Subject: Robot arm for our rental fleet

We rent welding and handling cells to car-body plants and machine shops. For these we need a floor-mounted six-axis industrial robot arm, 1,000 a year. It will spot-weld, move heavy parts and load machines. Each unit changes site several times a year, with a new crew each time and fork trucks that are not driven gently.

It must carry 225 kg, with the load's centre up to 300 mm in front of the tool face, and reach 2.55 m from the base's turning axis to the wrist centre. We need these swings: base 320°, shoulder 130°, elbow 220°, forearm roll 540°, wrist bend 200°, tool 540°. The first three should reach 80°/s and the wrist 100°/s.

The arm may weigh 2,000 kg with whatever it is lifted by. Its foot must fit in 1.3 by 1.0 m. Our trucks have tines of 150 by 60 mm that spread to 1.2 m over their outer edges, and there is often no crane.

With the power off, every joint must hold its load. A crew at the arm must be able to free one joint at a time. Base, shoulder and elbow need hard stops behind the software limits. Motors, electronics and connectors must meet IP67. After four months in store the arm must still know its position.

Our floor plates take eight M24 bolts on an 850 mm circle, in pairs 15° apart at the four corners. Tools fit ISO 9409-1-160-11-M12. Our cabinets hold six 400 V servo drives and give 24 V and an RS-422 link. Six tool lines of 14 mm must get from the foot to the turning body without hanging outside.

You are an iron foundry and machine shop. We know that you have no die-casting machines and that fitters assemble by hand.

**Design reasoning**

I start with the shoulder, because it decides the size of everything below it. With the arm stretched out, the payload at the tool face hangs 2.43 m from the shoulder axis: 225 × 9.81 × 2.43 = 5,400 N m. The arm's own weight brings this to about 13,100 N m by my estimate. Moving the load's centre 300 mm out adds 225 × 9.81 × 0.3 = 660 N m to shoulder and elbow alike.

The reach fixes the lengths. The shoulder is 320 mm in front of the turning axis and 780 mm above the floor. The lower arm is 1,075 mm. The forearm lies 200 mm above the elbow axis and runs 1,142 mm to the wrist centre. With the lower arm at its 85° limit that gives 320 + 1,071 + 1,159 = 2,550 mm.

The elbow motor could stand at the shoulder and work through a parallel rod, which takes weight off the arm. But a parallelogram locks when its links come into line, so it can't swing 220°. I put the motor and reducer at the elbow and accept the weight.

**Carrying 13,000 N m without a giant drive**

Unaided, the shoulder motor would need 13,760 / (236 × 0.85) = 69 N m continuously. A counterweight giving 7,100 N m at 0.6 m would weigh 1,200 kg and break the mass limit. So I use a spring balancer behind the shoulder. It pulls on a pin 115 mm from the shoulder axis. When the arm is upright, the pin lies on the line to the balancer's pivot and there is no lever; the help grows as the arm leans.

Three nested springs of 31, 25 and 19 mm wire have a joint rate of 196 N/mm. Over the 117 mm stroke the pull rises by 23 kN, from 39 to 62 kN, and at full lean it gives 62 × 0.114 = 7.1 kN m. At most about 6,300 N m is left for the drive, or 6,950 N m with the load 300 mm out. A 36 N m motor through 236:1 at 85% gives 7,200 N m, and the reducer is rated at 7,000. The springs are highly stressed, so they are shot-peened and preset; their fatigue life is to be tested.

The lower arm hangs on one side only, on the main bearings of its cycloidal reducer. A second wall would support it better, but the harness enters on that side, along the shoulder axis. The price is that the balancer pulls 210 mm beside the middle of the frame's wall: 62 × 0.21 = 13 kN m of bending. A cast buttress 60 mm thick braces the shoulder ring against it.

Base, frame, arms and wrist are ductile iron, sand-cast over cores. At 1,000 a year patterns pay, and a core gives the lower arm a closed, curved box with 12 mm walls that would be slow to weld. Joint faces and seats are then milled, and the closest seats ground.

**Six drives, and where the cables go**

Fifteen cables and tool lines have to cross the base joint. The tool lines may not hang outside, so this joint is hollow. The lined tube has an 84 mm bore, and the cables fill 27% of it. The motor therefore stands 290 mm off the axis and drives through an idler into a hollow 36:1 reducer, 200:1 in all. Arm and payload, with its centre 300 mm out, have roughly 4,000 kg m² at full reach. The peak of 9,000 N m gives 2.2 rad/s², so 80°/s takes about 0.6 s.

The elbow has the same motor as the shoulder, through 219:1. It has no balancer. It holds about 4,700 N m with the load at the tool face and 5,350 with it 300 mm out, against a reducer rated at 4,900.

For the wrist, the load asks 225 × 9.81 × 0.5 = 1,100 N m, and the hand about 60 more. I could leave the wrist-bend motor at the elbow and run concentric shafts through the forearm. Those shafts would fill the duct that the cables need. The motor's active parts and brake weigh 9 kg, and carrying them 0.85 m in front of the elbow costs elbow and shoulder only 75 N m. So the motor lies crosswise in the wrist, and three spur stages in one fork arm give 78.2:1. Forearm roll has two spur stages, 71.4:1, round a sleeve that lets cables through. Both use a 20 N m motor, good for 1,430 N m at the roll and 1,565 at the bend, before losses, and rated at 1,300 after them. The tool axis has a 6.4 N m motor built into the tilting housing, with a 129:1 reducer.

The gears are case-hardened 16MnCr5. In elbow and wrist their centres are fixed by dowelled covers, and the gears are paired to the measured centres. In the last wrist mesh 0.04 mm of play at 98 mm radius is 1.4 minutes of arc.

Stators, rotors, brakes, resolvers, reducers and bearings are bought. Five motors get housings of a sand-cast aluminium flange, shield and cap and a sawn extrusion, since there are no die-casting machines. Each of these five comes off with its pinion and unplugs behind a split cable frame, so a fitter can change it on site. The tool axis's motor is part of the hand.

Eight cables run through the lower arm. Two grommets and two clips grip each one, so that movement stays in the free loops at the joints. Four go on through the forearm, where they twist.

**Building it and moving it**

The base reducer is bolted to the base, the frame is lowered onto it, then come the shoulder drive and lower arm. The balancer is built in a press. Two jack screws in its end plate hold the piston while the eye is pinned, and plugs then close their threads. Elbow, forearm and wrist are built on the bench and hung as one unit. Harness, boards, covers and fork pockets come last.

For the truck, a 20 mm steel angle with two short box tubes is bolted to each side of the frame. The openings are 190 × 70 mm and their centres 986 mm apart, so 150 mm tines span 1,136 mm.

**Check against the brief**

- Payload of 225 kg, centre 300 mm out: missed at the elbow, which is 9% over its reducer's continuous rating when held level. With the load at the tool face it is 4% under the rating. The shoulder carries the load 300 mm out with only 1% to spare. Both margins rest on estimated weights and are to be tested. The elbow needs the shoulder's size of reducer, 7,000 N m, and a wider housing and arm head to take it. Its 38 kg more, 1.07 m out, ask 400 N m of a shoulder with 50 to spare, so the balancer must be worked out again to take over more than that.
- Reach: met, 2,550 mm.
- Swings: met joint by joint, at 360, 150, 250, 600, 240 and 600°. The controller must bar some combinations, such as far back with the elbow folded onto the balancer, and far forward with the hand at the base.
- Speeds: met, 100, 90 and 90°/s, and 120°/s or more in the wrist.
- Mass: met, about 1,770 kg with the fork pockets, and 1,810 with the larger elbow reducer. The wider castings round it and the stronger balancer have 190 kg in hand.
- Foot: met, about 1,160 × 856 mm.
- Fork truck: the tines fit; strength is met by the sum, and to be tested. An even quarter of the weight, 4,340 N, acts 88 mm from the root of the angle's 20 mm leg. If only the tube's 100 mm length carries it, that is 4,340 × 88 / (100 × 20² / 6) = 57 MPa, or 115 if a rough lift rests on two of the four tubes. Tines against the tubes' outer walls act 20 mm further out: 70 and 141 MPa. S235 of this thickness yields at 225. A 10 mm leg would save 28 kg on the pair, but would see 250 MPa in an even lift, above its yield. The leg spreads the load further, but no unit ships before a proof lift.
- Holding with the power off: met. The shoulder brake holds 64 × 236 = 15,100 N m, more than the whole load without the balancer. The elbow's holds 14,000 against 5,350, roll and bend 2,070 and 2,270 against 1,160, and the tool's 1,290, or the load 0.58 m off its axis. No weight turns the upright base axis.
- Freeing single joints: missed for now, and then to be tested. Six sunk buttons on the frame are there for it, as long as the cabinet supplies 24 V, but the release board is drawn bare, without its circuit. That must be designed first, with each button freeing only its own brake. Whether they must also work with the cabinet dead, on a battery, I have yet to ask you.
- Hard stops: to be enlarged, then tested, at shoulder and elbow, where polyurethane buffers stand against cast blocks. The load alone, 2.73 m out at 90°/s, brings 2,070 J. To stop it in half its 40 mm, a shoulder buffer would need 49 MPa, more than polyurethane gives at that squeeze. At full speed they may give so far that the arm touches the balancer, or a rolled wrist the lower arm. If so, the rear shoulder stop and the elbow stops must move inward; the swings have 20° and 30° in hand. Missed at the base: I provide the pin's pocket and a stop block, but the pin stays out while the fork pockets are on, and only the controller limits the turn. The pin must come with the arm and clear the pockets and the truck's tines, so that it stays in; its strength at full speed is to be worked out.
- IP67: to be tested. The forearm and the connector bay are open and drain; the sealing is at the parts inside them.
- Four months in store: to be tested, once the measuring board, also drawn bare, has its circuit. 2,600 mAh at an estimated 0.7 mA is five months.
- Floor bolts, tool face and six tool lines: met. Eight holes lie on 850 mm in pairs 15° apart, eleven M12 threads on 160 mm, and the lines cross the base joint inside the tube; only on the turning body do they arch in the open.
- Cabinet supply: met for the six drives, one cable each. The brakes' 24 V runs through the release board and waits for its circuit; the RS-422 link waits for the measuring board's.

Other weak spots are mine to own. The shoulder ring tilts by an estimated 1 mrad at full reach, which is 2.4 mm at the tool. The last wrist gears see about 1,220 MPa on their flanks at rated torque and 1,850 at the peak, so peaks must stay short. No joint has an encoder on its output, so gear play goes uncorrected. The life of the twisting forearm cables needs a test.

The base pin, the stronger balancer, the bigger buffers, and the larger elbow reducer with the castings round it are not yet in the model that follows. They hold up its release, and so do the brakes' release circuit, the measuring circuit, the proof lift and the test of the buffers.

design.py (build123d, millimetres) builds the pieces and their assembly, and ends with product, the parts list, where each made piece names the folder of its shop programs. Its other words: bodies: what moves as one, the first standing still; joins: how the copies of a body hold; joints: a tree, each at 0 in the pose drawn; loops: pins that close a linkage; couples: gears, screws, belts and cables; springs: their two ends; cables: drawn only; order: each copy with the way it comes from, and how far; show: about six seconds of the product at work; stands: false if it is held, hung or bolted down; mounted: what a wall, door or bench holds; yearly: how many are made in a year; spec: the ratings, loads, sizes and flows of such a product; drives: what moves each axis; tools: tool points with their payload; unit: two parts of one bought reducer or screw; tolerances: datums, sizes and fits that matter, by piece. Part 1 of 5:

FILE: design.py
"""Six-axis industrial robot, 225 kg payload, 2.55 m reach, with fork-lift pockets on its frame."""
import math
from collections import defaultdict, namedtuple
from dataclasses import dataclass
from functools import cache

from build123d import *


# Outlines are lists of corners (x, y, radius), profiles lists of (radius, height, fillet).
# Each link has its origin on its own axis; the arm points to -x, and "near" is the -y side.

# ---- Axes
SHOULDER_X, SHOULDER_Z = -320, 780
LOWER_ARM, ELBOW_RISE, FOREARM, HAND = 1075, 200, 1142, 200
LEAN, TILT = 30, 45
DRAFT = 1.5
LEAD_IN = 0.8
PLAY, MILLED_PLAY = 0.04, 0.12  # a pilot is this much under a bored or ground seat, and under a milled one
CLOSE_PLAY = 0.02  # of the pilots, spigots and shanks that centre a motor's pinion, bearings, brake and resolver; the tie screws draw in a spigot that comes out tight
STOCK = 3  # left by the foundry on what is machined
TIGHT = 0.03  # a pressed shank is this much over its hole
BEARING_FIT = 0.012  # k5 on a small journal
SEAT_FIT = 0.02  # N7 in a housing
CUP_FIT = 0.06  # the cup of a taper roller bearing in its ground seat
SHRINK_FIT, WHEEL_FIT = 0.09, 0.06  # the cable tube, and a shaft under a shrunk-on wheel, are this much over their bores
RUBBER_FIT, RUBBER_LIP = 1, (3, 3)  # a rubber cable entry is this much over its hole, all round; its lips, wide and thick
GLUE_GAP = 0.1  # a stator is bonded, since a warm aluminium tube would let go of a shrink fit
SHIM = 1  # chosen at assembly to preload a pair of taper roller bearings
END_FLOAT = 0.3  # of a gear shaft between its roller bearings
GASKET, FOAM, SQUEEZED = 0.5, 2, 1.3  # gasket paper; cellular rubber, free and fitted
ZERO_MARK = (4, 3)  # two of these dots face each other across a joint that stands at zero

# ---- Base
BASE_HALF, BASE_NOSE, BASE_HEEL, BASE_TAIL = 428, -422, 665, 742
DECK_Z, BOX_Z, NECK_Z, FOOT_Z = 105, 220, 260, 76
BASE_WALL = 16
DECK = [(BASE_NOSE, -BASE_HALF, 280), (520, -BASE_HALF, 45), (520, BASE_HALF, 45), (BASE_NOSE, BASE_HALF, 280)]
REAR_BOX = [(800, BASE_HALF, 25), (324, BASE_HALF, 22), (324, 372, 22), (432, 320, 40)]
NECK = [(0, 90), (392, 90), (392, 103), (268, 132, 12), (258, 152, 10), (238, 156, 8), (230, 178, 10), (208, 183, 14), (205, NECK_Z, 4), (0, NECK_Z)]
NECK_ROOM = [(0, 0), (380, 0), (378, 92, 2), (255, 118, 20), (188, 172, 20), (186, 220, 10), (0, 220)]
FRONT_RECESS = [(-125, -470, 14), (-150, -345, 25), (-245, -275, 120), (-322, -190, 25), (-440, -262, 14), (-400, -470, 14)]
REAR_RECESS = [(100, -470, 14), (322, -470, 14), (322, -365, 14), (400, -310, 20), (392, -200, 25), (305, -195, 30), (135, -360, 30)]
NOSE_RECESS = [(-460, -55, 14), (-345, -45, 20), (-345, 45, 20), (-460, 55, 14)]
FLOOR_BOLT_R, FLOOR_BOLT_SPREAD, FLOOR_HOLE = 425, 7.5, 28  # M24 floor bolts
SKIRT_NOTCH = [(250, -5), (378, -5), (362, 12, 8), (266, 12, 8)]
SKIRT_NOTCH_DEPTH = 2 * BASE_WALL  # through each side wall only: the feet behind it stand on the floor
PIN_BLOCK, PIN_POCKET, PIN_Y, PIN_Z = (212, 74), (172, 44), -388, 128  # pocket for the stop pin of axis 1
PIN_PIVOT, PIN_SLOT, PIN_SLOT_W = (6, 38), [(-82, 104, 4), (-26, 18, 14), (38, 18, 14), (82, 104, 4)], 28  # the pin swings in this slot
BAY_X, BAY_HALF, BAR_X, BAR_Z = 468, 378, 660, 185  # cable bay and the bar across its rear
CONNECTOR_X, CONNECTOR_Z, CONNECTOR_PLATE = 618, 112, (740, 215, 5)  # it props the rear edge of the cover
CONNECTOR_Y, CONNECTOR_CUTOUT, CONNECTOR_BACK = (-195, -65, 65, 195), (84, 36), 36  # arm power, wrist power, signal, customer; size 16B
CONNECTOR_FLOOR, CONTACT_FACE = 13, 27
MODULE_X, MODULES = (-22.5, -7.5, 7.5, 22.5), {70: (7, [0], [-6, 6]), 40: (5, [0], [-8, 0, 8]), 16: (3, [-3, 3], [-8, 0, 8])}  # amperes: socket, columns, rows
INSERTS = {"Arm power connector": (40, 70, 70, 70), "Wrist power connector": (40, 40, 40, 16), "Connector": (16, 16, 16, 16)}
BASE_COVER_X, BASE_COVER = 537, (178, 796, 2)
LIFT_HOLE, DECK_BOSS = (373, 172), (328, -98, DECK_Z + 22)
LIFT_THREAD, DECK_BOSS_DEPTH = (24, 41), 60  # for the 36 mm shank of a lifting eye DIN 580 M24
LEVELLING_SEAT, GAUGE_HOLE_R = (38, 2), 447  # round the rear levelling threads, and beside the front ones
MARK_POST, MARK_POST_AT = (24, 24, 250), (290, -37)  # for the zero mark of axis 1: sizes, and radius and angle
CABLE_TUBE = (100, 88, 235, 458)  # outside, bore, from, to

# ---- Frame
FRAME_Z, PLATFORM_Z, PLATFORM_R = 370, 455, 312
PLATFORM_BEVEL = [(246, 458), (322, 385), (322, 458)]
FORK_Y = -385
FAR_FORK_X, FAR_PAD, FAR_PAD_POCKET = -55, (250, 84, 72), (140, 40, 28)  # pad of the far pocket
STOP_BLOCK, STOP_BLOCK_Y = (80, 70, 35), 370  # it meets the stop pin of axis 1 just past half a turn
PLATFORM_LOBES = [(-150, FORK_Y + 4, 30), (150, FORK_Y + 4, 30), (225, -150, 30), (200, 325, 50), (-165, 325, 50), (-225, -150, 30)]
WALL_OUT, WALL_IN, WALL_T = -186, -120, 52
RING_Y = -190
RING = [(0, 0), (293, 0, 4), (291, 24, 10), (270, 34, 8), (258, 62, 12), (246, 70), (0, 70)]
LUG_X = 190
WALL = [(-325, 392, 20), (232, 392, 20), (232, 490, 50), (148, 560, 40), (156, 612, 20), (LUG_X, 620, 0), (LUG_X, 806, 0), (-4, 800, 25), (-130, 965, 30), (-490, 600, 30)]
RING_BUMP = [(-480, 985, 14), (-250, 1000, 14), (-262, 1068, 60), (-425, 1074, 16)]
CHEEK_Y = -250
CHEEK = [(-440, 562, 14), (-338, 394, 14), (-152, 394, 14), (-152, 565, 16), (-183, 578, 16), (-262, 524, 30), (-335, 524, 30)]
BATTERY_AT, BATTERY_DEPTH, BATTERY = (-338, 470), 96, (36, 18, 52)
BATTERY_COVER = [(-84, 72, 8), (2, -66, 8), (72, -66, 8), (4, 42, 8)]
PANEL_AT, PANEL_SLANT, PANEL, PANEL_POCKET = (-207, 500), 65, (140, 56, 3), (112, 44, 12)
PANEL_DEPTH, PANEL_RIM = (20, 60), 3  # of its pocket, milled and cored; of its pad, beyond the panel
PEDESTAL_IN, PEDESTAL_OUT = 222, 292
PEDESTAL = [(-135, 430, 14), (165, 430, 14), (160, 610, 20), (LUG_X, 620, 0), (LUG_X, 806, 0), (70, 806, 30), (-135, 635, 40)]
PEDESTAL_POCKETS = [[(-110, 630, 12), (148, 630, 14), (148, 788, 14), (76, 788, 20)], [(-118, 458, 10), (148, 458, 10), (148, 482, 10), (-118, 482, 10)]]
PEDESTAL_POCKET_DEPTH, PEDESTAL_BLEND = 44, 12  # the lower pocket runs out through the blend at the pedestal's foot
LOBE_ROOM = [(-135, -344, 20), (135, -344, 20), (200, -150, 20), (178, 305, 30), (-145, 305, 30), (-200, -150, 20)]
CHEEK_ROOM = [(-345, 458, 10), (-168, 458, 10), (-168, 562, 10), (-256, 508, 20), (-375, 508, 10)]
RING_POCKET_R, RING_POCKETS = (212, 252), [(36, 71), (77, 119), (125, 167), (173, 219), (235, 256), (304, 340), (346, 380)]
BUTTRESS = [(-30, 425, 12), (300, 425, 12), (70, 552, 60), (-30, 552, 12)]  # it braces the shoulder ring against the balancer's pull
BUTTRESS_X, BUTTRESS_ANGLE, BUTTRESS_T = -305, 72, 60  # from the wall along the platform's rim
WALL_PLAQUES = [(96, 22, 8, (-5, 686)), (62, 28, 14, (-7, 723))]
BOARD_BAY_AT, BOARD_BAY = (12, 555), (200, 116, 52)
CHANNEL = [(-20, 458, 20), (210, 458, 12), (210, 486, 12), (128, 545, 30), (128, 765, 20), (30, 765, 20), (30, 840, 20), (-20, 840, 20)]  # way of the customer cables
BOARD_SLOT, CHEEK_PORT, CHEEK_PORT_D, ENTRY_T = (156, 26, 10), (-192, 490), 26, 12  # machined for the cable entries
BOARD_WALL = PEDESTAL_OUT - PEDESTAL_IN - BOARD_BAY[2]
CHEEK_PORT_HOLES = [(0, 3, 4.5), (-3, -7, 1.25), (3, -7, 1.25)]  # circles
LEAD_WAY = (-126, 565, 22)
DRESS_BRACKET = [(-32, 18, 6), (415, 18, 6), (415, -8, 6), (262, -100, 10), (0, -100, 4), (0, -20, 4), (-32, -20, 6)]
DRESS_CONNECTOR = (265, -30)  # its lines come down behind the swing of the balancer's end plate
DRESS_SPARE_HOLES = [(16, -50), (51, -42), (146, -42)]
MOTOR_1_ANGLE, MOTOR_1_Z = -93, 460
PLATE_R, PLATE_T, PLATE_PILOT, PLATE_RECESS = 240, 24, 6, (254, 9)
PLATE_PLUG_BOSS, PLATE_PLUG_ANGLES = (32, 4), (90, 150, 270)  # fill, level, and the drain
FORK_ANGLE, FORK_Z = (766, 160, 102, 20), 375  # 57 MPa at the root of the leg in an even lift
FORK_SPARE_HOLES = [(292, -36), (356, -128)]
FORK_TUBE, FORK_TUBE_X = (200, 80, 5, 100), 333

# ---- Balancer: z runs from its pivot to the eye
PIVOT = (231, 50, 715)
CRANK = 115
SHELL_R, SHELL_WALL, SHELL_REAR, SHELL_FRONT, SPRING_SEAT = 160, 12, -122, 320, 298
SHELL_FLANGE = [(186, 62, 75), (98, 168, 75), (-98, 168, 75), (-186, 62, 75)]
JOURNAL_D, JOURNAL_FROM, JOURNAL_TO = 50, 171, 232
LUG_R, LUG_W, LUG_HALF, LUG_FOOT = 58, 62, 92, 32
ROD_D, ROD_LENGTH, EYE_NECK, EYE_STUD = 60, 449, 94, (36, 60, 2)  # the stud's stress swings by 13 MPa each way
EYE_R, EYE_W, EYE_SLOT, EYE_GAP, EYE_BOSS = 62, 54, 72, 64, 66  # the slot is cast, the gap between its bosses milled
PISTON = [(0, -16), (145, -16), (144, -3, 1), (112, -3), (111, 3, 2), (84, 3), (83, 9, 2), (61, 9), (59, 26, 4), (0, 26)]
# The springs pull with 39 kN upright and 62 kN stretched out, which is 7100 N m. The inside of the coils then sees 475 to 785 MPa:
# a range of 300 at most, for which the peeled bar is shot-peened and the spring preset. At full stroke each is 37 mm or more from solid.
Coil = namedtuple("Coil", "outside wire coils free seat")
SPRINGS = {"Outer spring": Coil(288, 31, 6, 612, PISTON[2][1]), "Middle spring": Coil(220, 25, 7.7, 586, PISTON[4][1]), "Inner spring": Coil(164, 19, 10.5, 582, PISTON[6][1])}
GUIDE_D, GUIDE_FLANGE, GUIDE_LENGTH = 120, (190, 20), 150
GUIDE_BUSH, LUG_BUSH = (60, 70, 40), (50, 60, 56)
END_PLATE_T, JACK_CIRCLE = 12, 244  # two jack screws push the piston in, to fit or free the eye
SHELL_BOSS = (34, 20, 130)  # for a lifting eye: across, high, along the shell
BALANCER_CAP = [(62, 0), (95, 0), (94.5, 7, 2), (70, 7, 3), (54, 25, 6), (0, 25), (0, 19), (50, 19, 4)]

# ---- Lower arm: rows of height, front, rear, near side, far side
ARM_ROWS = [(-40, -168, 60, -46, 208), (60, -222, 50, -46, 210), (160, -241, 34, -46, 214), (260, -240, 20, -45, 222), (350, -224, 28, -33, 234), (450, -198, 68, 16, 256),
            (550, -174, 108, 104, 283), (650, -158, 146, 166, 306), (750, -149, 177, 185, 319), (850, -146, 198, 187, 323), (960, -149, 200, 187, 324), (1070, -156, 165, 187, 324)]
ARM_WALL, ARM_EDGE, ARM_PARTING = 12, 22, 200
FOOT_R, FOOT_NEAR, FOOT_FAR, FOOT_FLOOR = 185, -60, 226, -20
FOOT_WINDOW, FOOT_WINDOW_R = 126, 103
HEAD_R, HEAD_NEAR, HEAD_FAR, HEAD_FLOOR, HEAD_WINDOW = 172, 182, 330, 240, 270
ARM_HOLE = (-48, 505, 43)
ARM_BOSSES, ARM_BAR = [(-124, 420, -22), (26, 414, -24)], [(-113, 571, 88), (42, 561, 88)]
ARM_WINDOW = [(-70, 775, 50), (40, 792, 60), (142, 878, 14), (60, 895, 40), (-84, 925, 35)]
ARM_LUG, ARM_LUG_R, ARM_LUG_Y = (97, 126), (314, 348), -132  # stop lug: angles, radii, face
LARGE_DAMPER, DAMPER, ABUTMENT = (46, 46, 40), (46, 26, 40), (54, 36)  # wide, high, thick; the cast block behind each, wide and thick
DAMPER_2_R, DAMPER_3_R, STRIKER = 252, 212, (109.5, 125)
DAMPER_2_ANGLES, DAMPER_3_ANGLES = (44.5, 210.5), (301.5, 16.5)  # of the faces that are struck
ZERO_NOTCH, ZERO_2_ANGLE = (38, 4, 2), 109.3  # across the stop lug
EYE_WINDOW = [(CRANK, -6, 51), (CRANK, 6, 51), (80, 45, 30), (80, -45, 30)]  # circles
HARNESS_WINDOW = 190  # the harness enters the foot along axis 2
CLIP_BOSSES, CLIP_BOSS_D = [(-62, 246, 505), (-7, 302, 859)], 30  # inside the far wall, behind the hole and the window

# ---- Elbow housing
NOSE_X, CASE_X, CASE_END = -165, 245, 374
BARREL = [(0, NOSE_X), (120, NOSE_X, 3), (122, -150, 6), (134, -140, 10), (134, -45, 30), (119, -5, 30), (119, 235), (0, 235)]
BARREL_BORE, BARREL_ROOM = 156, [(0, -95), (96, -95, 10), (96, 200, 10), (0, 200)]
DISC_ROOM = [(-165, 84, 20), (-190, -70, 90), (-78, -186, 90), (78, -186, 90), (222, -12, 30), (222, 84, 20)]
DISC_R, DISC_Y = 205, 127
DISC_NOSE = [(-120, 95, 20), (-180, 95, 20), (-176, 10, 60), (-204, -96, 20), (-160, -166, 20), (-60, -166, 20)]
STOP_NOSE = [(-203, -97, 7), (-144, -177, 7), (-120, -150, 7), (-174, -82, 7)]  # it meets its damper before the wrist can meet the lower arm
GUSSET = [(60, -60, 20), (168, -116, 30), (240, -20, 20), (240, 150, 20), (60, 150, 20)]
MOTOR_3_Y = -75
HUB = [(0, -5), (172, -5), (168, 10, 8), (126, 22, 20), (116, 70, 8), (0, 70)]
GEAR_CASE = [(-290, 76, 34), (-60, 6, 80), (60, 6, 50), (150, 100, 50), (150, 300, 50), (-15, 393, 40), (-125, 393, 40), (-290, 275, 40)]
CASE_BULGE = [(0, ELBOW_RISE, 140), (-88, 337, 48), (-150, 282, 48)]  # circles
INPUT_TUBE, INPUT_TUBE_Y, INPUT_BEARING_Y = (80, 62), (-50, 82), 68  # it carries the bearing behind the input gear of reducer 3
OIL_WINDOW = (60, 30, 15)  # in that tube
MOTOR_4_AT, MOTOR_4_X = (-215, 155), 209  # 5 mm of iron lie between its threads and the layshaft's bearing seat
LOAD_PADS, LOAD_PAD_Z = [(-32, -62), (150, -62), (-125, 62), (150, 62)], 342
DISC_THREADS = [(-128, -8, -132), (128, -4, -132)]
CASE_WALL = 9
SLEEVE = (60, 50)
STRIP, POST_SPAN, HANGER_SPAN = (-12, 24, 30), (-22, 153), (-76, 22)
GROMMET = (72, 84, -4, 12)  # hole, lips, from, to

# ---- Forearm and wrist: x from the wrist centre
JOINT_X, JOINT_R, JOINT_PILOT = 527, 124, 180
TUBE = [(JOINT_R, JOINT_X), (JOINT_R, 549, 3), (94, 549, 6), (93, 830, 300), (107, 955, 20), (107, 972, 3)]
TUBE_ROOM = [(0, 520), (79, 520), (79, 950, 30), (48, 1005, 30), (48, 1320, 20), (28, 1355, 10), (28, 1410), (0, 1410)]
ACCESS_X, ACCESS_Y, ACCESS_PLATE, ACCESS_WINDOW = 742, -104, (338, 66, 4), (140, 40)
FORK_GAP, FORK_HUB_Y, FORK_HUB_R, BRIDGE_X = 109, 86, 78, 172
# A haunch backs the near arm from hub to bridge, outside the sweep of the hand: hand and payload tilt its bearing cup by 2.2 minutes of arc at most.
HAUNCH, HAUNCH_Y, HAUNCH_SLOPE = [(78, 0, 6), (118, 60, 10), (BRIDGE_X + 16, 60, 6)], -85, 50
SIDE_Y, GEAR_FLOOR_Y, GEAR_RIM_Y = -128, 120, 187
WRIST_ROWS = [(BRIDGE_X, -120, 135, 92, 30), (235, -121, 140, 107, 34), (300, -122, 140, 112, 38), (360, -122, 134, 113, 48), (405, -120, 122, 112, 75), (450, -112, 112, 110, 104)]  # x, near, far, half height, corner
SIDE_COVER = {0: [(-140, 0, 42), (-62, 106, 135), (398, 118, 90), (494, 40, 14)], 20: [(-135, 0, 42), (-58, 102, 130), (392, 113, 88), (474, 40, 14)],
              40: [(-104, 0, 36), (-38, 89, 112), (376, 97, 70), (430, 40, 14)], 56: [(-48, 0, 22), (4, 63, 70), (356, 66, 24), (378, 38, 14)]}  # height: half outline
COVER_TAIL, COVER_PANEL = (430, 84, 13), [(-34, 0, 16), (10, 55, 60), (141, 57, 6)]
COVER_WALL = 5
SIDE_GASKET_WINDOW = [(-75, 72, 68), (186, 72, 10), (200, 92, 10), (382, 92, 20), (436, 18, 10)]
BULKHEAD_X, BULKHEAD_BORE = 495, 56  # it shuts the wrist off from the forearm, in which the cables twist
GEAR_ARM = [(0, 0, 121), (235, -45, 66), (305, 0, 62), (235, 45, 66)]  # circles
GEAR_RIM = 16
MOTOR_5_Y, MOTOR_5_POCKET = 95, 178
WRIST_CABLE_WAY = [(414, 18, 16), (368, 56, 16), (368, -56, 16), (414, -18, 16)]  # circles
WRIST_COVER_T = (18, 24)  # rim, crown
TILT_FACE, TILT_REAR, TILT_FRONT = 84, -60, 130
TILT_BODY = [(0, TILT_REAR), (76, TILT_REAR, 2), (80, -10, 40), (101, 40, 30), (102, 106, 3), (106, 110, 2), (106, TILT_FRONT), (0, TILT_FRONT)]
TILT_ROOM = [(0, 68), (74, 68, 8), (74, 98, 8), (44, 98, 5), (44, 80, 2), (0, 80)]
TRUNNION_SEAT, TRUNNION_BORE = 5, 36
MOTOR_6_Z, WRIST_SOCKETS = 107, [(112, 12), (112, -12)]
TOOL_FLANGE, TOOL_CIRCLE, TOOL_RECESS = (200, 20), 160, (100, 8)  # ISO 9409-1-160-11-M12
TOOL_PLUG_Z = 9  # seat of the oil plug of axis 6

# ---- Gears: module, teeth, profile shift, what is taken off a tooth for backlash, pressure angle
# The shafts of axes 4 and 5 run on fixed centres, bored with the dowels of their covers. Their last meshes have 0.04 of play, 1.4 minutes of arc at the hand.
# The flanks are drawn as hobbed; after hardening they are paired to the measured centres and lapped
Gear = namedtuple("Gear", "module teeth shift thinning angle", defaults=[20])
PINION_1, IDLER, CENTRE_GEAR = Gear(2.5, 18, 0, 0.05), Gear(2.5, 57, 0, 0.05), Gear(2.5, 100, 0, 0.05)
PINION_4, FIRST_WHEEL_4 = Gear(1.5, 12, 0.4, 0.04), Gear(1.5, 128, -0.4, 0.04)
LAYSHAFT_4, WHEEL_4 = Gear(3, 13, 0.4, 0.02), Gear(3, 87, -0.4, 0.02)
PINION_5, FIRST_WHEEL_5 = Gear(1.5, 16, 0.3, 0.04), Gear(1.5, 76, -0.3, 0.04)
FIRST_SHAFT_5, SECOND_WHEEL_5 = Gear(2, 17, 0.35, 0.02), Gear(2, 80, -0.35, 0.02)
SECOND_SHAFT_5, WHEEL_5 = Gear(4, 14, 0.3, 0.02, 25), Gear(4, 49, -0.3, 0.02, 25)  # 1220 MPa on the flanks at the rated torque
# The teeth of the second shaft run on, topped, as the spline of its wheel: 80 MPa on the flanks at the peak of 860 N m.
SPLINE, SPLINE_PILOT = (51.5, 58, 58.6), (61, 7)  # the wheel's bore, the shaft's tips, the wheel's roots; the ground seat that centres the wheel
SPLINE_GAPS = SECOND_SHAFT_5._replace(thinning=SECOND_SHAFT_5.thinning + TIGHT)
GEARS_1_Z, GEARS_1_W, IDLER_SEAT = 390, 32, 10
IDLER_PIN_D = 24.99  # g6: the inner rings stand still, so the pin slides through them and its screw clamps them
SUPPORT_WASHER = (25, 35, 2)  # DIN 988, between those rings
LAYSHAFT_4_SPAN = 81  # between its bearings
SHAFT_5_BOSS = (76, 9)
SHIMS = {120: 150, 90: 110}  # DIN 988: bore, outside
FRICTION_SHIM = (48, 78, 0.2)  # diamond-coated, under the wheel of axis 5
WAVE_SPRING = (44, 51, 2)
Key = namedtuple("Key", "width height length shaft hub")  # DIN 6885 A
HEAVY_KEY, WHEEL_KEY, BRAKE_KEY = Key(10, 8, 18, 5, 3.3), Key(8, 7, 18, 4, 3.3), Key(6, 6, 16, 3.5, 2.8)  # DIN 6885 A

# ---- Bearings and lip seals: bore, outside, width
BEARINGS = {"6207": (35, 72, 17), "6006": (30, 55, 13), "6205": (25, 52, 15), "NJ205": (25, 52, 15), "HK1512": (15, 21, 12), "32928": (140, 190, 32), "32924": (120, 165, 29), "32918": (90, 125, 23), "22210": (50, 90, 23)}
HOUSED = {number: (outside - (CUP_FIT if number[0] == "3" else SEAT_FIT), width) for number, (_, outside, width) in BEARINGS.items()}
SEALS = {30: (30, 47, 7), 28: (28, 42, 7), 60: (60, 80, 8), "eye": (60, 90, 8), 90: (90, 110, 8), 100: (100, 120, 12), "trunnion": (100, 125, 7), 170: (170, 200, 15)}

# ---- Motors: z runs from the flange face to the cap
Size = namedtuple("Size", "flats corners pilot circle bolt tie tie_r stator core bearing nose room brake o_ring plug_r lead")
LARGE = Size(172, 184, 130, 210, 10, 6, 82, 150, 42, "6207", 30, 142, 116, 100, 52, 3.4)  # phase leads of 4 mm2
SMALL = Size(130, 140, 110, 156, 8, 5, 61, 110, 36, "6006", 28, 108, 84, 80, 41, 2.2)  # phase leads of 1.5 mm2
FLANGE_T, PILOT_H, SPIGOT_H, SHIELD_H, SHIELD_WALL, CAP_H = 20, 5, 4, 70, 16, 12
Motor = namedtuple("Motor", "size tube rotor stack winding shield")
MOTOR_1, MOTOR_45, MOTOR_6 = Motor(LARGE, 123, 90, 70, 17, SHIELD_H), Motor(SMALL, 163, 68, 115, 17, SHIELD_H), Motor(SMALL, 147, 68, 36, 17, 50)
MOTOR_23 = Motor(LARGE, 168, 112, 125, 12, SHIELD_H)  # many poles on tooth coils leave room for a wide rotor: 15 kPa in the air gap at 36 N m
ROTOR_HOLES = {MOTOR_23: (22, 72, 6)}  # they lighten the laminations: across, circle, count
DOME, DOME_RIM = [(0, 1), (56, 1), (38, 25, 10), (0, 25)], 6  # cap of motor 6
DOME_ROOM = [(0, 0), (51, 0), (35.5, 20.5, 6), (0, 20.5)]
STACK_Z, STATOR_STEP = 44, 4
SHAFT_NOSE, SHANK, CROSS_PIN = -20, (20, 34), (5, 26, -12)
BRAKE_H, BRAKE_BORE, RESOLVER = 36, 20, (12, 52, 16)
BRAKE_PILOT, RESOLVER_SEAT = (44, 2.8), 2  # the brake is centred in the rear bearing's bore, and the resolver in the brake
GLAND, GLAND_WINDOW, GLAND_PITCH, GLAND_Z, GLAND_H = (66, 32, 7), (44, 24, 8), 21, 52, 17  # the plugs pass through the window
CAP_SCREW_ANGLE = 26
SHAFT_WAY = 56  # through the wall that a motor stands on
PLUGS, PLUG_ANGLE = {"Power plug": (42, 24, 16), "Motor plug": (32, 19, 14), "Signal plug": (28, 14, 13)}, 36
TERMINAL, EARTH_ANGLE = (8.5, 1.7, 15.75, 4.8), 210  # palm, its thickness, reach, tube
O_RING_CORD, O_RING_GROOVE, PILOT_GAP = 3, (4, 2.4), 0.2  # squeezed by a fifth
HUB_O_RING, CARRIER_1_O_RING, PLATE_O_RING = 65, 140, 410  # bores

# ---- Cycloidal reducers: z runs from the case's seat to the output
Reducer = namedtuple("Reducer", "flange flange_t body back carrier out ratio o_ring")
REDUCER_2, REDUCER_3, REDUCER_6 = Reducer(420, 28, 360, 60, 320, 65, 236, 365), Reducer(350, 25, 290, 39, 260, 78, 219, 295), Reducer(196, 20, 160, 17, 144, 50, 129, 162)
REDUCER_1 = Reducer(596, 102, 520, 12, 380, 115, 36, 525)
INPUT_BORE, INPUT_LENGTH, CENTRE_SHAFT = 44, {2: 40, 3: 175, 6: 22}, (108, 116, 152)

# ---- Boards
MEASURING_BOARD, RELEASE_BOARD, BOARD_T = (160, 96), (104, 38), 1.6
STANDOFF, STANDOFF_HOLE = 12, 4.2
RELEASE_PLUG_H = 8.5  # Micro-Fit 3.0 header
BOARD_CORNER, BUTTON_HOLE, SWITCH_H = 7, 6, 5
GUARD_T, GUARD_HOLE = 4, 15
BOARD_PLUGS, BOARD_PLUG_ROW = [-63 + 18 * k for k in range(8)], 32

# ---- Harness
POWER_D, WRIST_POWER_D, SIGNAL_D, CUSTOMER_D, PHASES_D, PAIR_D = 11, 9, 7, 14, 5, 2.5
EARTH_D, LINER_Z, BATTERY_LEADS = 3, 214, (-2.5, 2.5)
STRAP_W, STRAP_T, ELBOW_STRAP_D, DRESS_STRAP_D, POST_STRAP_AT = 30, 3.5, 46, 40, 82
TRUNK_R, CABLE_GRIP = 15, 0.4  # the eight cables of axes 3 to 6 lie on a ring; clamps hold each in a hole that is this much under its size
TRUNK_CABLES = [d for power in (POWER_D, *[WRIST_POWER_D] * 3) for d in (power, SIGNAL_D)]
CLIP = (50, 25, 1.5, 38)  # DIN 3016: bore, width, band, from its screw to its middle
CUSTOMER_PLUG, CUSTOMER_PLUG_X, PLUG_COLLAR = (20, 30, 2), (-23, 0, 23), 3  # two lines end in each; it passes the windows and the bore of axis 1
LATCH = (10, 1.5, 0.7)  # of that plug: wide, thick, barb
TRUNNION_HOLES = [(0, 7, PHASES_D / 2), (-3, -2, PAIR_D / 2), (3, -2, PAIR_D / 2), (0, -7, EARTH_D / 2)]  # circles
ELBOW_STRAP, DRESS_STRAP = (-126, -161.5, 200), (290, -116, 888)


# ======== Sketch and feature vocabulary

def polar(r, angle, about=(0, 0)):
    return about[0] + r * math.cos(math.radians(angle)), about[1] + r * math.sin(math.radians(angle))


def bearing_to(a, b):
    return math.degrees(math.atan2(b[1] - a[1], b[0] - a[0]))


def circle_of(d, count, start=0):
    return [polar(d / 2, start + 360 * k / count) for k in range(count)]


def four(x, y):
    return [(x, y), (-x, y), (-x, -y), (x, -y)]


def looking(x_dir, z_dir):
    return lambda x=0, y=0, z=0: Plane((x, y, z), x_dir, z_dir)


top, under = looking((1, 0, 0), (0, 0, 1)), looking((1, 0, 0), (0, 0, -1))
near, far = looking((1, 0, 0), (0, -1, 0)), looking((1, 0, 0), (0, 1, 0))
rear, front = looking((0, 1, 0), (1, 0, 0)), looking((0, 1, 0), (-1, 0, 0))


def on(plane, at=(0, 0), rise=0, turn=0):
    """A plane parallel to another, moved and turned within it."""
    return Plane(plane.location * Pos(*at, rise) * Rot(0, 0, turn))


def radial(r, angle, z=0):
    return Plane((*polar(r, angle), z), (0, 0, 1), (*polar(1, angle), 0))


def flipped(plane):
    return Plane(plane.origin, plane.x_dir, -plane.z_dir)


def both_sides(half):
    """Corners above the x axis, completed by their mirror image."""
    return [*half, *((x, -y, r) for x, y, r in reversed(half) if y)]


def rounded(corners):
    """An outline as the circles that it runs round, anticlockwise; a hollow corner's radius is negative."""
    if sum(a[0] * b[1] - a[1] * b[0] for a, b in zip(corners, [*corners[1:], corners[0]])) < 0:
        corners = corners[::-1]
    circles = []
    for before, corner, after in zip([corners[-1], *corners], corners, [*corners[1:], corners[0]]):
        at, r = Vector(corner[:2]), corner[2] if len(corner) > 2 else 0
        a, b = (Vector(before[:2]) - at).normalized(), (Vector(after[:2]) - at).normalized()
        centre = at + (a + b) * (r / abs(a.cross(b).Z)) if r else at
        circles.append((centre.X, centre.Y, math.copysign(r, b.cross(a).Z)))
    return circles


def oblong(w, h, r, at=(0, 0)):
    if 2 * r == h:
        return [(at[0] + s * (w - h) / 2, at[1], r) for s in (1, -1)]
    return [(at[0] + x, at[1] + y, r) for x, y in four(w / 2 - r, h / 2 - r)]


def disc(d, at=(0, 0)):
    return [(*at, d / 2)]


def sector(radii, angles, r=6):
    """Outline of a lug that follows a circle about the origin."""
    middle, bulge = sum(angles) / 2, math.cos(math.radians(angles[1] - angles[0]) / 2)
    inner, outer = ([(*polar(radius, angles[0]), r), (*polar(radius / bulge, middle), 0.8 * radius), (*polar(radius, angles[1]), r)] for radius in radii)
    return rounded(outer + inner[::-1])


def grown(outline, by):
    return [(x, y, r + by) for x, y, r in outline]


def arcs(outline):
    """Start, middle, end and radius of each arc of an outline; straight lines join them."""
    normals = [bearing_to(a, b) - math.degrees(math.acos((a[2] - b[2]) / math.dist(a[:2], b[:2]))) for a, b in zip(outline, [*outline[1:], outline[0]])]
    found = []
    for (x, y, r), start, end in zip(outline, [normals[-1], *normals], normals):
        sweep = (end - start) % 360 if r > 0 else -((start - end) % 360)
        found.append((*(polar(r, start + sweep * f, (x, y)) for f in (0, 0.5, 1)), r))
    return found


def sketch(outline):
    with BuildSketch() as drawn:
        if len(outline) == 1:
            with Locations(outline[0][:2]):
                Circle(outline[0][2])
        else:
            with BuildLine():
                bends = arcs(outline)
                for (start, middle, end, r), following in zip(bends, [*bends[1:], bends[0]]):
                    if r:
                        ThreePointArc(start, middle, end)
                    Line(end, following[0])
            make_face()
    face = drawn.face()
    return face if face.normal_at().Z > 0 else -face


def pad(outline, plane, height, edge=0, draft=DRAFT):
    """An outline raised from a plane (sunk, if the height is negative) with draft and a rounded edge."""
    face = plane * (sketch(outline) if height > 0 else -sketch(outline))
    with BuildPart() as raised:
        extrude(face, abs(height), taper=draft)
        if edge:
            fillet(raised.faces().sort_by(Axis(plane.origin, face.normal_at()))[-1].edges(), edge)
    return raised.part


def prism(outline, plane, height, edge=0):
    return pad(outline, plane, height, edge, 0)


def turned(profile, plane=Plane.XY):
    """A profile revolved about the plane's normal."""
    with BuildPart() as body:
        revolve(plane.location * (Plane.XZ * sketch(rounded(profile))), Axis(plane.origin, plane.z_dir))
    return body.part


def stepped(start, steps, edge=0.5):
    """Profile of a shaft from its steps (diameter, up to), with every outer corner chamfered."""
    profile, sizes = [(0, start)], [0, *(d for d, _ in steps), 0]
    for k, (d, end) in enumerate(steps):
        r = d / 2
        profile += [(r - edge, start), (r, start + edge)] if d > sizes[k] + 2 * edge else [(r, start)]
        profile += [(r, end - edge), (r - edge, end)] if d > sizes[k + 2] + 2 * edge else [(r, end)]
        start = end
    return [*profile, (0, start)]


def ring(bore, outside, start, end, edge=0.5):
    """Profile of a ring with chamfered corners."""
    a, b = bore / 2, outside / 2
    return [(a + edge, start), (b - edge, start), (b, start + edge), (b, end - edge), (b - edge, end), (a + edge, end), (a, end - edge), (a, start + edge)]


def boss(d, plane, depth, edge=3):
    """A round boss whose face lies in the plane."""
    return turned([(0, 0), (d / 2, 0, edge), (d / 2 + depth / 10, -depth), (0, -depth)], plane)


def remove(*solids):
    add(list(solids), mode=Mode.SUBTRACT)


def blend(part, r):
    """Fillets the seam that the last feature made."""
    fillet(part.edges(Select.NEW), r)


# ======== Machined features, which the programs are also written from

PITCH = {3: 0.5, 4: 0.7, 5: 0.8, 6: 1, 8: 1.25, 10: 1.5, 12: 1.75, 16: 2, 20: 2.5, 24: 3}
CLEARANCE = {3: 3.4, 4: 4.5, 5: 5.5, 6: 6.6, 8: 9, 10: 11, 12: 13.5, 16: 17.5, 20: 22}
HEAD = {3: (5.5, 2.5), 4: (7, 3), 5: (8.5, 4), 6: (10, 5), 8: (13, 6), 10: (16, 8), 12: (18, 10), 16: (24, 14), 20: (30, 17)}  # ISO 4762: head, key
DRILL_POINT, JOBBER_POINT = 0.18, 0.3  # height of a 140 and of a 118 degree point, in diameters
FINE = 1.5  # pitch of glands and oil plugs
CENTRE = ((0, 0),)


@dataclass
class Holes:
    """Holes below a plane: drilled, tapped to a depth or reamed, with a counterbore (diameter, height) above it."""
    name: str
    plane: Plane
    points: list
    d: float
    depth: float
    thread: float = 0
    pitch: float = 0
    reamed: bool = False
    counterbore: tuple = ()
    point: float = DRILL_POINT

    @property
    def drill(self):
        return round(self.d - self.pitch + 0.01, 1) if self.thread else round(self.d - (0.2 if self.d < 13 else 0.5), 1) if self.reamed else self.d

    @property
    def drill_depth(self):
        return self.depth + 2 * self.reamed

    def solids(self):
        r, full = self.drill / 2, self.thread or self.reamed * self.depth
        mouth = [(0, self.counterbore[1]), (self.counterbore[0] / 2, self.counterbore[1]), (self.counterbore[0] / 2, 0)] if self.counterbore else [(0, 0)]
        sized = [(self.d / 2, 0), (self.d / 2, -full), (r, -full)] if full else [(r, 0)]
        tool = turned([*mouth, *sized, (r, -self.drill_depth), (0, -self.drill_depth - self.point * self.drill)])
        return [on(self.plane, at).location * tool for at in self.points]


def tapped(name, plane, points, d, thread, pitch=0, counterbore=()):
    pitch = pitch or PITCH[d]
    return Holes(name, plane, points, d, thread + math.ceil(2 * pitch), thread, pitch, counterbore=counterbore)


def oil_ports(plane, points, depth, sunk=3):
    return tapped("oil ports", plane, points, 16, depth, FINE, (24, sunk))  # DIN 908 M16x1.5


@dataclass
class Seat:
    """A bore below a plane, in steps (diameter, depth), each with a lead-in."""
    name: str
    plane: Plane
    steps: list

    def solids(self):
        profile, level = [(0, 0)], 0
        for d, depth in self.steps:
            profile += [(d / 2 + LEAD_IN, -level), (d / 2, -level - LEAD_IN), (d / 2, -depth)]
            level = depth
        return [turned([*profile, (0, -level)], self.plane)]


@dataclass
class Spot:
    """A round face, cleared of all that stands up to a height above it."""
    name: str
    plane: Plane
    d: float
    height: float
    inside: float = 0

    def solids(self):
        return [turned([(self.inside / 2, 0), (self.d / 2, 0), (self.d / 2, self.height), (self.inside / 2, self.height)], self.plane)]


@dataclass
class Pocket:
    """An oblong (length, width, corner radius) milled below a plane."""
    name: str
    plane: Plane
    size: tuple
    depth: float

    def solids(self):
        return [prism(oblong(*self.size), self.plane, -self.depth)]


def zero_mark(plane):
    return Holes("zero mark", plane, CENTRE, *ZERO_MARK, point=JOBBER_POINT)


@dataclass
class Bolting:
    """Socket screws of class 12.9, set with thread-locker, through a grip into tapped holes. Its plane is the joint face, and looks toward the heads."""
    name: str
    d: int
    length: int
    grip: float
    points: list
    dowel: tuple = ()
    slot: str = ""  # the piece, "tapped" or "clear", in which the dowel enters a radial slot; it is pressed into the other

    def dowel_hole(self, plane, side):
        if side == self.slot:
            return [Pocket(f"{self.name} dowel slot", on(plane, self.dowel), DOWEL_SLOT, DOWEL[1] / 2 + 1)]
        sliding = side == "clear" and not self.slot
        return [Holes(f"{self.name} dowel", plane, [self.dowel], DOWEL[0] + 0.02 * sliding, DOWEL[1] / 2 + sliding, reamed=True)] if self.dowel else []

    def tapped(self, plane=Plane.XY, through=0):
        return [tapped(f"{self.name} threads", plane, self.points, self.d, through or math.ceil(self.length - self.grip + 1.5 * PITCH[self.d])), *self.dowel_hole(plane, "tapped")]

    def clear(self, plane=Plane.XY, sunk=0):
        counterbore = (math.ceil(HEAD[self.d][0] * 1.08), sunk) if sunk else ()
        return [Holes(f"{self.name} holes", plane.offset(self.grip), self.points, CLEARANCE[self.d], self.grip + 0.5, counterbore=counterbore), *self.dowel_hole(flipped(plane), "clear")]

    def threads(self, plane=Plane.XY):
        depth = self.tapped()[0].thread
        return [{"male": False, "d": self.d, "pitch": PITCH[self.d], "from": on(plane, at).origin, "to": on(plane, at, -depth).origin} for at in self.points]


def milled(pilot):
    """The milled seat for a bought unit's pilot."""
    return pilot - PLAY + MILLED_PLAY


def roller_seat(plane, play=0, relief=1):
    """The seat of a gear shaft's roller bearing."""
    d, width = HOUSED["NJ205"]
    return Seat("roller bearing seat", plane, [(d, width + play), (42, width + play + relief)])


def o_ring_groove(bore, face, gap=0):
    """The groove in a face, which stands a gap off its mate."""
    mean, (width, depth) = bore + O_RING_CORD, O_RING_GROOVE
    return Spot("O-ring groove", face.offset(gap - depth), mean + width, depth - gap, mean - width)


def machine(features):
    if features:
        remove(*(solid for feature in features for solid in feature.solids()))


def machined(blank, features):
    with BuildPart() as piece:
        add(blank)
        machine(features)
    return piece.part


def tip(gear):
    return gear.module * (gear.teeth + 2 + 2 * gear.shift)


def centres(a, b):
    return a.module * (a.teeth + b.teeth) / 2


def half_tooth(gear, r):
    """Half the angle that an involute tooth takes at a radius."""
    angle, pitch_r = math.radians(gear.angle), gear.module * gear.teeth / 2
    thickness = gear.module * (math.pi / 2 + 2 * gear.shift * math.tan(angle)) - gear.thinning
    involute = lambda a: math.tan(a) - a
    return math.degrees(thickness / 2 / pitch_r + involute(angle) - involute(math.acos(min(pitch_r * math.cos(angle) / r, 1))))


def tooth_gaps(gear, start, end):
    """What the hob takes from a blank: involute teeth, one of them on +x."""
    base, root, outer = gear.module * gear.teeth / 2 * math.cos(math.radians(gear.angle)), tip(gear) / 2 - 2.25 * gear.module, tip(gear) / 2 + 0.1
    half = lambda r: half_tooth(gear, r)
    low = max(base, root)
    radii = [low + (outer - low) * f for f in (0, 0.15, 0.4, 0.7, 1)]
    with BuildPart() as gaps:
        with BuildSketch(Plane.XY.offset(start)):
            Circle(outer + 2)
            edges, step = [], 360 / gear.teeth
            for k in range(gear.teeth):
                up, down = ([Vector(polar(r, k * step + side * half(r))) for r in radii] for side in (-1, 1))
                floor = [Vector(polar(root, k * step + a)) for a in (-half(low), half(low), step / 2, step - half(low))]
                edges += [Edge.make_spline(up), Edge.make_line(up[-1], down[-1]), Edge.make_spline(down[::-1]), Edge.make_three_point_arc(*floor[1:])]
                if low > root:
                    edges += [Edge.make_line(floor[0], up[0]), Edge.make_line(down[0], floor[1])]
            add(Face(Wire(edges)), mode=Mode.SUBTRACT)
        extrude(amount=end - start)
    return gaps.part


def damper_face(spoke, r, way, size):
    """The seat of a damper whose struck face lies on the spoke's x axis and looks along its y (way 1) or against it."""
    return Plane(on(spoke, (r, -way * size[2]), size[1] / 2 + 1).origin, spoke.x_dir * -way, spoke.y_dir * way)


def abutment(face, size):
    """The cast block behind a damper."""
    foot = Plane(on(face, (0, -size[1] / 2 - 9), -ABUTMENT[1] / 2).origin, face.x_dir, face.y_dir)
    return prism(oblong(*ABUTMENT, 4), foot, size[1] + 11, 2)


# ======== Places worked out from the sizes

MOTOR_1_AT = polar(centres(CENTRE_GEAR, IDLER) + centres(IDLER, PINION_1), MOTOR_1_ANGLE)
IDLER_AT = polar(centres(CENTRE_GEAR, IDLER), MOTOR_1_ANGLE)
AXIS_4_AT = (0, ELBOW_RISE)
SPAN_4, FIRST_4, SECOND_4 = math.dist(AXIS_4_AT, MOTOR_4_AT), centres(PINION_4, FIRST_WHEEL_4), centres(LAYSHAFT_4, WHEEL_4)
LAYSHAFT_4_AT = polar(SECOND_4, bearing_to(AXIS_4_AT, MOTOR_4_AT) - math.degrees(math.acos((SECOND_4**2 + SPAN_4**2 - FIRST_4**2) / (2 * SECOND_4 * SPAN_4))), AXIS_4_AT)
SECOND_SHAFT_X = centres(SECOND_SHAFT_5, WHEEL_5)
FIRST_SHAFT_X = SECOND_SHAFT_X + centres(FIRST_SHAFT_5, SECOND_WHEEL_5)
MOTOR_5_X = FIRST_SHAFT_X + centres(PINION_5, FIRST_WHEEL_5)
SHOULDER_AT, PIVOT_AT = (SHOULDER_X, SHOULDER_Z), (PIVOT[0], PIVOT[2])
CRANK_ANGLE = bearing_to(SHOULDER_AT, PIVOT_AT)  # the balancer has no lever when the arm is upright
EYE_AT = polar(CRANK, CRANK_ANGLE - LEAN, SHOULDER_AT)
EYE_Z = math.dist(EYE_AT, PIVOT_AT)
ROD_END = EYE_Z - EYE_NECK - ROD_LENGTH
INPUT_BEARING_AT = INPUT_BEARING_Y - MOTOR_3_Y + SHAFT_NOSE
FRONT_BEARING_X, SHAFT_END_X = NOSE_X + 20, CASE_X + 13

# ---- Joint faces, each in its link's coordinates
BASE_SEAT = under(z=FRAME_Z - REDUCER_1.out)
BASE_COVER_FACE, CONNECTOR_FACE = top(BASE_COVER_X, 0, BOX_Z), rear(CONNECTOR_X, 0, CONNECTOR_Z)
FRAME_SEAT, MOTOR_1_FACE, IDLER_FACE = under(z=FRAME_Z), top(*MOTOR_1_AT, MOTOR_1_Z), under(*IDLER_AT, GEARS_1_Z + GEARS_1_W + 4)
PLATE_FACE, REDUCER_2_FACE = near(SHOULDER_X, RING_Y, SHOULDER_Z), far(SHOULDER_X, WALL_IN, SHOULDER_Z)
FORK_FACE, FAR_FORK_FACE = near(0, FORK_Y, FORK_Z), on(far(FAR_FORK_X, -FORK_Y, FORK_Z), turn=180)
STOP_BLOCK_FACE = under(0, STOP_BLOCK_Y, FRAME_Z)
BATTERY_FACE, PANEL_FACE = on(near(y=CHEEK_Y), BATTERY_AT), on(near(y=CHEEK_Y), PANEL_AT, turn=PANEL_SLANT)
BATTERY_SEAT = flipped(on(BATTERY_FACE, (6, -14), SQUEEZED, 122))
BUTTRESS_MIDDLE = Plane((BUTTRESS_X, WALL_OUT + WALL_T, 0), (*polar(1, BUTTRESS_ANGLE), 0), (*polar(1, BUTTRESS_ANGLE - 90), 0))
CHEEK_PORT_FACE = on(near(y=WALL_OUT + WALL_T), CHEEK_PORT)
BOARD_BAY_FACE = far(BOARD_BAY_AT[0], PEDESTAL_OUT, BOARD_BAY_AT[1])
BOARD_SLOT_FACE = on(BOARD_BAY_FACE, (0, BOARD_PLUG_ROW), -BOARD_BAY[2])
LUG_FACES = [rear(LUG_X, PIVOT[1] + side * (JOURNAL_FROM + 1 + LUG_W / 2), PIVOT[2]) for side in (-1, 1)]
DAMPER_2_FACES = [damper_face(on(REDUCER_2_FACE, turn=-angle), DAMPER_2_R, way, LARGE_DAMPER) for angle, way in zip(DAMPER_2_ANGLES, (-1, 1))]
GUIDE_PLATE_FACE, DRESS_FACE = top(70, -172, 806), far(130, PEDESTAL_OUT, 780)
FOOT_SEAT = on(far(y=WALL_IN + REDUCER_2.out), turn=-CRANK_ANGLE)
FOOT_FACE = on(far(y=FOOT_FAR), turn=-CRANK_ANGLE)
EYE_PIN_FACE = on(FOOT_FACE, (CRANK, 0), -88)
EYE_CHEEKS = [on(side(y=PIVOT[1] - way * EYE_GAP / 2), polar(CRANK, -way * CRANK_ANGLE)) for side, way in ((far, 1), (near, -1))]
BASE_EARTH, ARM_EARTH = rear(BAY_X - 14, -230, 150), on(EYE_PIN_FACE, (-70, 0), 2, 180)
CLIP_FACES = [near(*at) for at in CLIP_BOSSES]

HEAD_SEAT, HEAD_FACE = far(0, DISC_Y + REDUCER_3.out, LOWER_ARM), far(0, HEAD_FAR, LOWER_ARM)
DAMPER_3_FACES = [damper_face(on(near(0, HEAD_NEAR, LOWER_ARM), turn=angle), DAMPER_3_R, way, DAMPER) for angle, way in zip(DAMPER_3_ANGLES, (-1, 1))]
EARS = [(at.X, at.Z - LOWER_ARM) for at in (face.offset(-ABUTMENT[1] / 2).origin for face in DAMPER_3_FACES)]
REDUCER_3_FACE, MOTOR_3_FACE, MOTOR_4_FACE = far(y=DISC_Y), near(y=MOTOR_3_Y), front(MOTOR_4_X, *MOTOR_4_AT)
TONGUE_FACE = on(near(ELBOW_STRAP[0], ELBOW_STRAP[1] + ELBOW_STRAP_D / 2 - 0.5, ELBOW_STRAP[2] - 40), turn=90)  # behind the harness
NOSE_FACE, CASE_FACE = front(NOSE_X, *AXIS_4_AT), rear(CASE_X)
CASE_DEPTH = CASE_END - CASE_X
POST_FACE, HANGER_FACE = top(-58, 337, CASE_DEPTH), top(25, 58, CASE_DEPTH)
COVER_LUG, COVER_LUG_H = Plane((-128, 367, 72), (0, 0, 1), (-1, 3, 0)), 34
JOINT_FACE, SHAFT_END, ACCESS_FACE = rear(JOINT_X), rear(FOREARM + SHAFT_END_X), near(ACCESS_X, ACCESS_Y)
SIDE_FACE, GEAR_FLOOR, GEAR_RIM_FACE, MOTOR_5_FACE = near(y=SIDE_Y), far(y=GEAR_FLOOR_Y), far(y=GEAR_RIM_Y), near(MOTOR_5_X, MOTOR_5_Y)
NIPPLE_FACE, DRAIN_1_FACE = radial(EYE_R, 110), radial(REDUCER_1.flange / 2 - 1, 180 - MOTOR_1_ANGLE, 70)
TRUNNION_FACES = [near(y=TRUNNION_SEAT - TILT_FACE), far(y=TILT_FACE - TRUNNION_SEAT)]

# ---- Screw patterns: thread, length, grip, places, dowel
DOWEL = (8, 20)
DOWEL_SLOT = (10, 8.06, 4.03)  # pilots centre the reducers and wheel 4, and their dowels only set the angle
BASE_BOLTS = Bolting("reducer 1 carrier", 16, 60, 33, circle_of(300, 18, 10), (110, 0), "clear")
FRAME_BOLTS = Bolting("reducer 1 case", 16, 80, 55, circle_of(560, 20, 9 - MOTOR_1_ANGLE), (282, 0), "tapped")
CENTRE_GEAR_BOLTS = Bolting("centre gear", 8, 35, 22, circle_of(134, 6))
IDLER_BOLT = Bolting("idler pin", 8, 50, 40, CENTRE)
BASE_COVER_BOLTS = Bolting("base cover", 6, 12, BASE_COVER[2], four(72, 389))
CONNECTOR_PLATE_BOLTS = Bolting("connector plate", 6, 16, CONNECTOR_PLATE[2], four(350, 55))
CONNECTOR_BOLTS = Bolting("connector", 4, 10, 5, four(51.5, 16))
PLATE_BOLTS = Bolting("motor plate", 10, 35, 17, circle_of(444, 16, -4))
CASE_2_BOLTS = Bolting("reducer 2 case", 12, 50, REDUCER_2.flange_t, circle_of(392, 24, 7.5), (196, 0), "tapped")
FOOT_BOLTS = Bolting("reducer 2 carrier", 16, 60, 33, [polar(r, group + a) for group in (60, 180, 300) for r, a in ((134, -19), (134, -6.5), (134, 6.5), (134, 19), (100, -10), (100, 10))], (-65, 0), "clear")
CASE_3_BOLTS = Bolting("reducer 3 case", 12, 45, REDUCER_3.flange_t, circle_of(322, 18, 10), (161, 0), "tapped")
HEAD_BOLTS = Bolting("reducer 3 carrier", 16, 60, 33, circle_of(210, 12, 15), (70, 0), "clear")
FOOT_COVER_BOLTS = Bolting("foot cover", 6, 12, 2, [polar(164, a) for a in (22, 98, 142, 218, 262, 338)])
HEAD_COVER_BOLTS = Bolting("head cover", 6, 12, 2, circle_of(296, 6))
EYE_PIN_BOLTS = Bolting("eye pin", 6, 16, 6, circle_of(66, 2, 90))
DAMPER_BOLTS = Bolting("damper", 6, 16, 5, [(-12, 0), (12, 0)])
STOP_BLOCK_BOLTS = Bolting("stop block", 16, 60, STOP_BLOCK[2], [(-20, 12), (20, 12)])
LUG_BOLTS = Bolting("balancer lug", 16, 55, LUG_FOOT, [(0, -74), (0, 74)])
END_PLATE_BOLTS = Bolting("end plate", 12, 35, END_PLATE_T, four(160, 52) + four(84, 142))
BALANCER_CAP_BOLTS = Bolting("balancer cap", 6, 16, 6, circle_of(166, 4, 45))
GUIDE_BOLTS = Bolting("guide", 8, 25, 11, circle_of(162, 6))
PISTON_BOLTS = Bolting("piston", 12, 30, 8, circle_of(34, 3))
FORK_BOLTS = Bolting("fork pocket", 16, 50, FORK_ANGLE[3] + 3, [(-97, 38), (97, 38)])
BATTERY_BOLTS = Bolting("battery cover", 5, 12, 3, [(-67, 58), (-30, 0), (7, -58), (57, -58), (29, -12), (-1, 35)])
PANEL_BOLTS = Bolting("release panel", 4, 16, PANEL[2] + GUARD_T, [(-63, 0), (63, 0)])
BOARD_COVER_BOLTS = Bolting("board cover", 6, 12, 3, four(109, 66))
MEASURING_POSTS = Bolting("measuring board", 3, 8, BOARD_T, four(74, 42))
RELEASE_POSTS = Bolting("release board", 3, 8, BOARD_T, [(-47, 0), (47, 0)])
BRACKET_BOLTS = Bolting("bracket", 6, 12, 3, [(-20, 0), (20, 0)])
DRESS_BOLTS = Bolting("bracket", 6, 16, 6, BRACKET_BOLTS.points)
TONGUE_BOLTS = Bolting("tongue", 5, 12, 3, [(0, 0), (-14, 0)])
CLIP_BOLT = Bolting("harness clip", 8, 16, 2 * CLIP[2], CENTRE)
STRIP_BOLTS = Bolting("strip", 6, 12, 3, [(0, -10), (0, 10)])
CASE_COVER_BOLTS = Bolting("gear cover", 8, 120, 102, [(131, 285), (131, 118), (-20, 30), (-150, 58), (-266, 118), (-266, 192), (-95, 369), (15, 349)])
WHEEL_4_BOLTS = Bolting("forearm wheel", 12, 45, 21, circle_of(92, 10, 18), (46, 0), "clear")
JOINT_BOLTS = Bolting("wrist", 12, 40, 22, [polar(111, a) for a in range(12, 360, 24) if abs(a - 180) > 30], (111, 0))
ACCESS_BOLTS = Bolting("access plate", 6, 12, ACCESS_PLATE[2], [(-147, -19), (-147, 19), (-42, -19), (-42, 19), (145, 0)])
SIDE_COVER_BOLTS = Bolting("side cover", 8, 25, 13, [(-105, 0), (167, -83), (167, 83), (438, -45), (438, 45)])
GEAR_COVER_BOLTS = Bolting("wrist gear cover", 6, 25, 14, [(-113, 0), (359, 0), *((x, s * y) for x, y in ((-80, 80), (5, 113), (120, 108), (240, 103), (318, 56)) for s in (1, -1))])
COVER_DOWELS = {"elbow": [(-208, 68), (-40, 374)], "wrist": [(62, 109), (180, -104)]}
TRUNNION_BOLTS = Bolting("trunnion", 10, 55, 42, circle_of(64, 8, 22.5))
WHEEL_5_BOLTS = Bolting("tilt wheel", 10, 55, 42, TRUNNION_BOLTS.points, (34, 0))
CASE_6_BOLTS = Bolting("reducer 6 case", 8, 30, REDUCER_6.flange_t, circle_of(180, 16, 11.25), (90, 0), "tapped")
TOOL_FLANGE_BOLTS = Bolting("tool flange", 10, 25, 9, circle_of(124, 6, 15), (62, 0), "clear")
EARTH_BOLT = Bolting("earth screw", 5, 12, TERMINAL[1], CENTRE)
RESOLVER_BOLTS = Bolting("resolver", 3, 8, 3, circle_of(60, 2, 90))
GLAND_BOLTS, CAP_PORTS = Bolting("gland", 4, 20, 14.5, [(0, -27), (0, 27)]), top(35, 0, CAP_H - 1)
BULKHEAD_HOLES = [(*at, d / 2) for at, d in zip(circle_of(20, 4)[::-1], (WRIST_POWER_D, SIGNAL_D) * 2)]  # circles
TRUNK_HOLES = [(*at, (d - CABLE_GRIP) / 2) for at, d in zip(circle_of(2 * TRUNK_R, len(TRUNK_CABLES)), TRUNK_CABLES)]  # circles
CUSTOMER_LINES = [(x, side * CUSTOMER_D / 2) for x in CUSTOMER_PLUG_X for side in (-1, 1)]
BUTTONS = [(x, y) for x in (-28, 0, 28) for y in (-10, 10)]
PLATE_PLUGS, FRAME_PLUGS, HUB_PLUGS = [polar(190, angle) for angle in PLATE_PLUG_ANGLES], [(100, 40)], [(12, -146), (140, -40)]
CASE_PLUGS, WRIST_PLUGS = [(-190, 288), (-80, 75)], [(60, -75), (205, 70)]


# ======== Base

FLOOR_BOLTS = [polar(FLOOR_BOLT_R, corner + side * FLOOR_BOLT_SPREAD) for corner in (45, 135, 225, 315) for side in (-1, 1)]


def mirrored(corners):
    return [corners, [(x, -y, r) for x, y, r in corners]]


def base_box():
    """The raised rear of the base, which leans out over its heel."""
    with BuildPart() as box:
        add(pad(rounded(both_sides(REAR_BOX)), top(), BOX_Z))
        split(bisect_by=Plane((BASE_HEEL, 0, 0), z_dir=(-BOX_Z, 0, BASE_TAIL - BASE_HEEL)))
        fillet([e for e in box.faces().sort_by(Axis.X)[-1].edges() if abs(e.center().Y) > 1], 20)
        fillet(box.faces().sort_by(Axis.Z)[-1].edges(), 12)
    return box.part


def base_room():
    """The hollow under the deck, with its ribs and the feet under the floor bolts"""
    with BuildPart() as room:
        add(pad(grown(rounded(DECK), -BASE_WALL), top(), DECK_Z - BASE_WALL, 10))
        add(turned(NECK_ROOM))
        remove(prism(oblong(*PIN_BLOCK, 16, (0, PIN_Y)), top(z=FOOT_Z), 30), pad(disc(50), top(*DECK_BOSS), -DECK_BOSS_DEPTH, 5))
        remove(prism(grown(rounded(PIN_SLOT), 12), near(y=PIN_Y + PIN_SLOT_W / 2 + BASE_WALL), 66))
        for corners in (*mirrored(FRONT_RECESS), *mirrored(REAR_RECESS), NOSE_RECESS):
            remove(prism(grown(rounded(corners), BASE_WALL + 5), top(z=FOOT_Z - BASE_WALL), 100))
        for angle in (45, 135, 225, 315):
            remove(prism(oblong(168, 52, 26), on(top(), polar(FLOOR_BOLT_R - 4, angle), turn=angle + 90), DECK_Z))
            remove(prism(oblong(250, 20, 10, (300, 0)), on(top(z=12), turn=angle), BOX_Z))
    return room.part
